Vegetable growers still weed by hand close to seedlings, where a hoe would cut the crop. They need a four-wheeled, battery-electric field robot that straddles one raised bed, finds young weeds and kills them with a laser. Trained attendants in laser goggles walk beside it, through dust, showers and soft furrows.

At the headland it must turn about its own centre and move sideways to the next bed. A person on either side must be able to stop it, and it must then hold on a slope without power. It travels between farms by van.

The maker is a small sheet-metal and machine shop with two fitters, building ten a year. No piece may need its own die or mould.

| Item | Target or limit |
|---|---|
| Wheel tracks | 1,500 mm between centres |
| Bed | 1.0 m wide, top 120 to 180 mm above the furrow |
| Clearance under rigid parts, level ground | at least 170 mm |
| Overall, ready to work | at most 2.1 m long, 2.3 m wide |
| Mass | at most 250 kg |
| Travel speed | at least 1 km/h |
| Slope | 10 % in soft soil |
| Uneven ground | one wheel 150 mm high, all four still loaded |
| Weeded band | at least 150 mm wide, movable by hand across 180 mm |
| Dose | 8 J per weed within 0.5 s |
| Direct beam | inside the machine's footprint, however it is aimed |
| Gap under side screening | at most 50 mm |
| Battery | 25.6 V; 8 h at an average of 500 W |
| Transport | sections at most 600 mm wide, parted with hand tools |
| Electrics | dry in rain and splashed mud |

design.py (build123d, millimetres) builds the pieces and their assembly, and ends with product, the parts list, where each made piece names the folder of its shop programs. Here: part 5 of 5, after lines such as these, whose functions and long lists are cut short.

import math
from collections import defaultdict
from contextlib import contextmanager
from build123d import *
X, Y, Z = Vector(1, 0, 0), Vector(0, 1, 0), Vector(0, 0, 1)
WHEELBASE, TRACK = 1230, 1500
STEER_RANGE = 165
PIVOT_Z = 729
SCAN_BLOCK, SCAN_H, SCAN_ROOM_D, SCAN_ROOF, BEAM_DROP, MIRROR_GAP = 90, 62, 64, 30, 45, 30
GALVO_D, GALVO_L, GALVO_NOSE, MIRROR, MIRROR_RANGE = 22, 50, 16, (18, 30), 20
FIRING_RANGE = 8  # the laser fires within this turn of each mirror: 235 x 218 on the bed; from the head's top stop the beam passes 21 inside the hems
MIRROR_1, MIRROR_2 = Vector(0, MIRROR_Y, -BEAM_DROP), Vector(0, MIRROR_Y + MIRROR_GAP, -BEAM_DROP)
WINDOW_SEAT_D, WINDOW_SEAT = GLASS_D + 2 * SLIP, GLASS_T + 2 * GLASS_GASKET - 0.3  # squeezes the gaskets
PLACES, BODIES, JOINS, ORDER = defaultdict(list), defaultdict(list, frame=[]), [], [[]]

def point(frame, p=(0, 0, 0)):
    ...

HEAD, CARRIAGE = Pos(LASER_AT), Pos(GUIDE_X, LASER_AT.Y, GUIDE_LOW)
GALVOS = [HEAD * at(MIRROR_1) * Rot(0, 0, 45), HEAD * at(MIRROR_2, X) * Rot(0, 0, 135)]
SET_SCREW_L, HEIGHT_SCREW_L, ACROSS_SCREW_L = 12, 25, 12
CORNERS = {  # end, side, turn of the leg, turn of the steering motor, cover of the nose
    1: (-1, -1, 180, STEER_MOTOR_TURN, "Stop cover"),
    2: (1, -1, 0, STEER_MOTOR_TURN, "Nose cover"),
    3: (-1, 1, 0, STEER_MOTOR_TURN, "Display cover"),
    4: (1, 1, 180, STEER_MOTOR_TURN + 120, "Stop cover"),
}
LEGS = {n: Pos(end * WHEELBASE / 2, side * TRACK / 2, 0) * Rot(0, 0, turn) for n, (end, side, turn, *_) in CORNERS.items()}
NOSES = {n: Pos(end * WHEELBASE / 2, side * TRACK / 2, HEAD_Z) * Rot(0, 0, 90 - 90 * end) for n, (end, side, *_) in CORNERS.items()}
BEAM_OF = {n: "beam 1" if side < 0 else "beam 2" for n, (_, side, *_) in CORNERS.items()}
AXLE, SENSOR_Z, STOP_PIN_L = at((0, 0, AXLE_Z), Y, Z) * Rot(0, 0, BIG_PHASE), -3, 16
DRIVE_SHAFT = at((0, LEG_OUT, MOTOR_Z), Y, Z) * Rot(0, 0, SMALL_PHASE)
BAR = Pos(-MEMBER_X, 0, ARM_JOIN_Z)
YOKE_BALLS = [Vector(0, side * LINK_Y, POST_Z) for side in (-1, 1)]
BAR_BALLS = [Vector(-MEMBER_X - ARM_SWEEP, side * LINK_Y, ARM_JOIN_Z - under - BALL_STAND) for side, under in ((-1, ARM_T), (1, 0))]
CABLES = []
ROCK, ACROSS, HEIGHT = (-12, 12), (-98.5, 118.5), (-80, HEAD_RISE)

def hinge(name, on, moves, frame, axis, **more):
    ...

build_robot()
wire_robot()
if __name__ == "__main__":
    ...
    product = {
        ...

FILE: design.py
        "joints": [
            *[hinge(f"rocker {n}", "frame", f"beam {n}", Pos(0, side * TRACK / 2, PIVOT_Z), Y, range=ROCK) for n, side in ((1, -1), (2, 1))],
            hinge("differential", "frame", "bar", BAR, Z),
            *[{"name": f"link {n}", "type": "ball", "on": f"beam {n}", "moves": f"link {n}", "at": list(ball), "axis": [0, 1, 0]} for n, ball in enumerate(YOKE_BALLS, 1)],
            *[hinge(f"steer {n}", BEAM_OF[n], f"leg {n}", NOSES[n], Z, range=[-STEER_RANGE, STEER_RANGE]) for n in CORNERS],
            *[hinge(f"wheel {n}", f"leg {n}", f"wheel {n}", Pos(point(LEGS[n] * AXLE)), Y) for n in CORNERS],
            *[hinge(f"drive shaft {n}", f"leg {n}", f"drive shaft {n}", Pos(point(LEGS[n] * DRIVE_SHAFT)), Y) for n in CORNERS],
            {"name": "across", "type": "slide", "on": "frame", "moves": "carriage", "at": point(CARRIAGE), "axis": [0, 1, 0], "range": ACROSS, "holds_by": [f"Thumb screw M6x{ACROSS_SCREW_L}-1", "Guide rod-1"]},
            {"name": "height", "type": "slide", "on": "carriage", "moves": "head", "at": point(CARRIAGE), "axis": [0, 0, 1], "range": HEIGHT, "holds_by": [f"Thumb screw M6x{HEIGHT_SCREW_L}-1", "Long upright-1"]},
            *[hinge(f"mirror {n}", "head", f"mirror {n}", place, Z, range=[-MIRROR_RANGE, MIRROR_RANGE]) for n, place in enumerate(GALVOS, 1)],
        ],
        "stops": [
            {"joint": "across", "at": ACROSS[0], "between": ["Guide block-1", "Cross clamp-1"]},
            {"joint": "across", "at": ACROSS[1], "between": ["Guide block-1", "Rod collar-2"]},
            {"joint": "height", "at": HEIGHT[0], "between": ["Handle-1", "Guide block-1"]},
            {"joint": "height", "at": HEIGHT[1], "between": ["Rod collar-1", "Guide block-1"]},
        ],
        "loops": [{"type": "ball", "between": [f"link {n}", "bar"], "at": list(ball), "axis": [0, 0, 1]} for n, ball in enumerate(BAR_BALLS, 1)],
        "couples": [{"follows": f"drive shaft {n}", "drive": f"wheel {n}", "between": [f"Motor sprocket-{n}", f"Wheel sprocket-{n}"], "belt": f"Chain-{n}"} for n in CORNERS],
        "rolls": {"along": [-1, 0, 0], "wheels": [[f"wheel {n}", f"Tyre-{n}"] for n in CORNERS]},
        "drives": [  # wheels: the gear motor's 26 N m and 22 rpm through the 1 : 2 chain
            *[{"joint": f"wheel {n}", "by": [f"Motor gearbox-{2 * n - 1}", f"Motor shaft-{2 * n - 1}"], "rated": 50, "peak": 115, "speed": 66} for n in CORNERS],
            *[{"joint": f"steer {n}", "by": [f"Motor gearbox-{2 * n}", f"Motor shaft-{2 * n}"], "rated": 26, "peak": 60, "speed": 130} for n in CORNERS],
            *[{"joint": f"mirror {n}", "by": [f"Galvanometer-{n}", f"Scan mirror-{n}"], "rated": 0.006, "peak": 0.018, "speed": 250} for n in (1, 2)],
        ],
        # The tool is the beam: it carries nothing, and reaches 360 further down to the bed.
        "tools": [{"on": "Window-1", "at": point(HEAD, (MIRROR_2.X, MIRROR_2.Y, -SCAN_H - WINDOW_SEAT)), "payload_kg": 0}],
        # Each cabinet has its own 25.6 V, 100 Ah battery behind an 80 A fuse and an isolator; 7 mm leads (10 mm2).
        #   Its charging socket lies behind that fuse. Every thinner lead has its own way of the fuse block.
        #   Drive rail, 25.6 V, 76 A peak, behind the contactor: two motor controllers (7 mm leads), the board's precharge and sense line (fuse 2 A)
        #   and, in cabinet 2, the laser driver (3.5 A, fuse 7.5 A).
        #   Logic rail, 25.6 V, 3.5 A, behind the isolator: safety board (fuse 3 A), and computer (cabinet 1) or scanner driver (cabinet 2) (fuse 5 A).
        # Each controller reaches its corner's plug by one 10 mm loom: 2.5 mm2 cores for both motors (8 A, 18 A peak), and signal cores.
        #   Drive motor and its Hall encoder: channel 1, white lead. Steering motor: channel 2, white lead; its encoder: green lead.
        #   Home sensor, stop button and display: grey leads to the plug, and on from the controller's strip to the safety board. Each key: its own input of the display.
        # Each stop button has two contacts: one drops a relay of its own safety board, the other, through the link cable, one of the far board.
        # The two relays of a board lie in series before the controllers' enable, the precharge resistor and the contactor's coil.
        #   The board closes the contactor once the rail is charged, and won't arm again if the rail stays live after a stop.
        # The gear motors give 60 W for 192 W, with a worm of 42 %, which locks itself: it stops and parks the robot without power, and there are no brakes.
        # The laser's interlock runs through both stop relays and a third, which needs the key switch and the board's own consent and lights the emission lamp.
        #   The computer withdraws that consent when its inertial sensor finds the robot tilted, or its head camera no bed.
        # Laser module and its fan: laser driver, gated by the scanner driver. Galvanometers: scanner driver. Cameras and antennas: computer.
        # Lamps, key switch and emission lamp: safety board 2. The two boards are alike, so these plugs of board 1 stay empty.
        # Each lead that runs from a cabinet into the bay, or across it, has a sealed plug there, where the sections part
        # Each lead is drawn as one line: its cores, lugs and plugs, the ties and the sealant in the bay grommets are left out
        "cables": CABLES,
        "order": ORDER[0],
        "show": [
            {"move": {"roll": 350}, "seconds": 1.2},
            {"light": True, "move": {"mirror 1": FIRING_RANGE, "mirror 2": -FIRING_RANGE}, "seconds": 0.4},
            {"light": True, "move": {"mirror 1": -FIRING_RANGE, "mirror 2": FIRING_RANGE}, "seconds": 0.4},
            {"move": {"across": -80, "height": -40, "mirror 1": 0, "mirror 2": 0}, "seconds": 0.8},
            {"move": {f"steer {n}": 90 for n in CORNERS}, "seconds": 1.2},
            {"move": {f"steer {n}": 0 for n in CORNERS}, "seconds": 1},
            {"move": {"roll": 700, "across": 0, "height": 0}, "seconds": 1},
        ],
        "spec": {"grams": 222000, "volts": 25.6, "watts": 500, "run_hours": 8},
    }
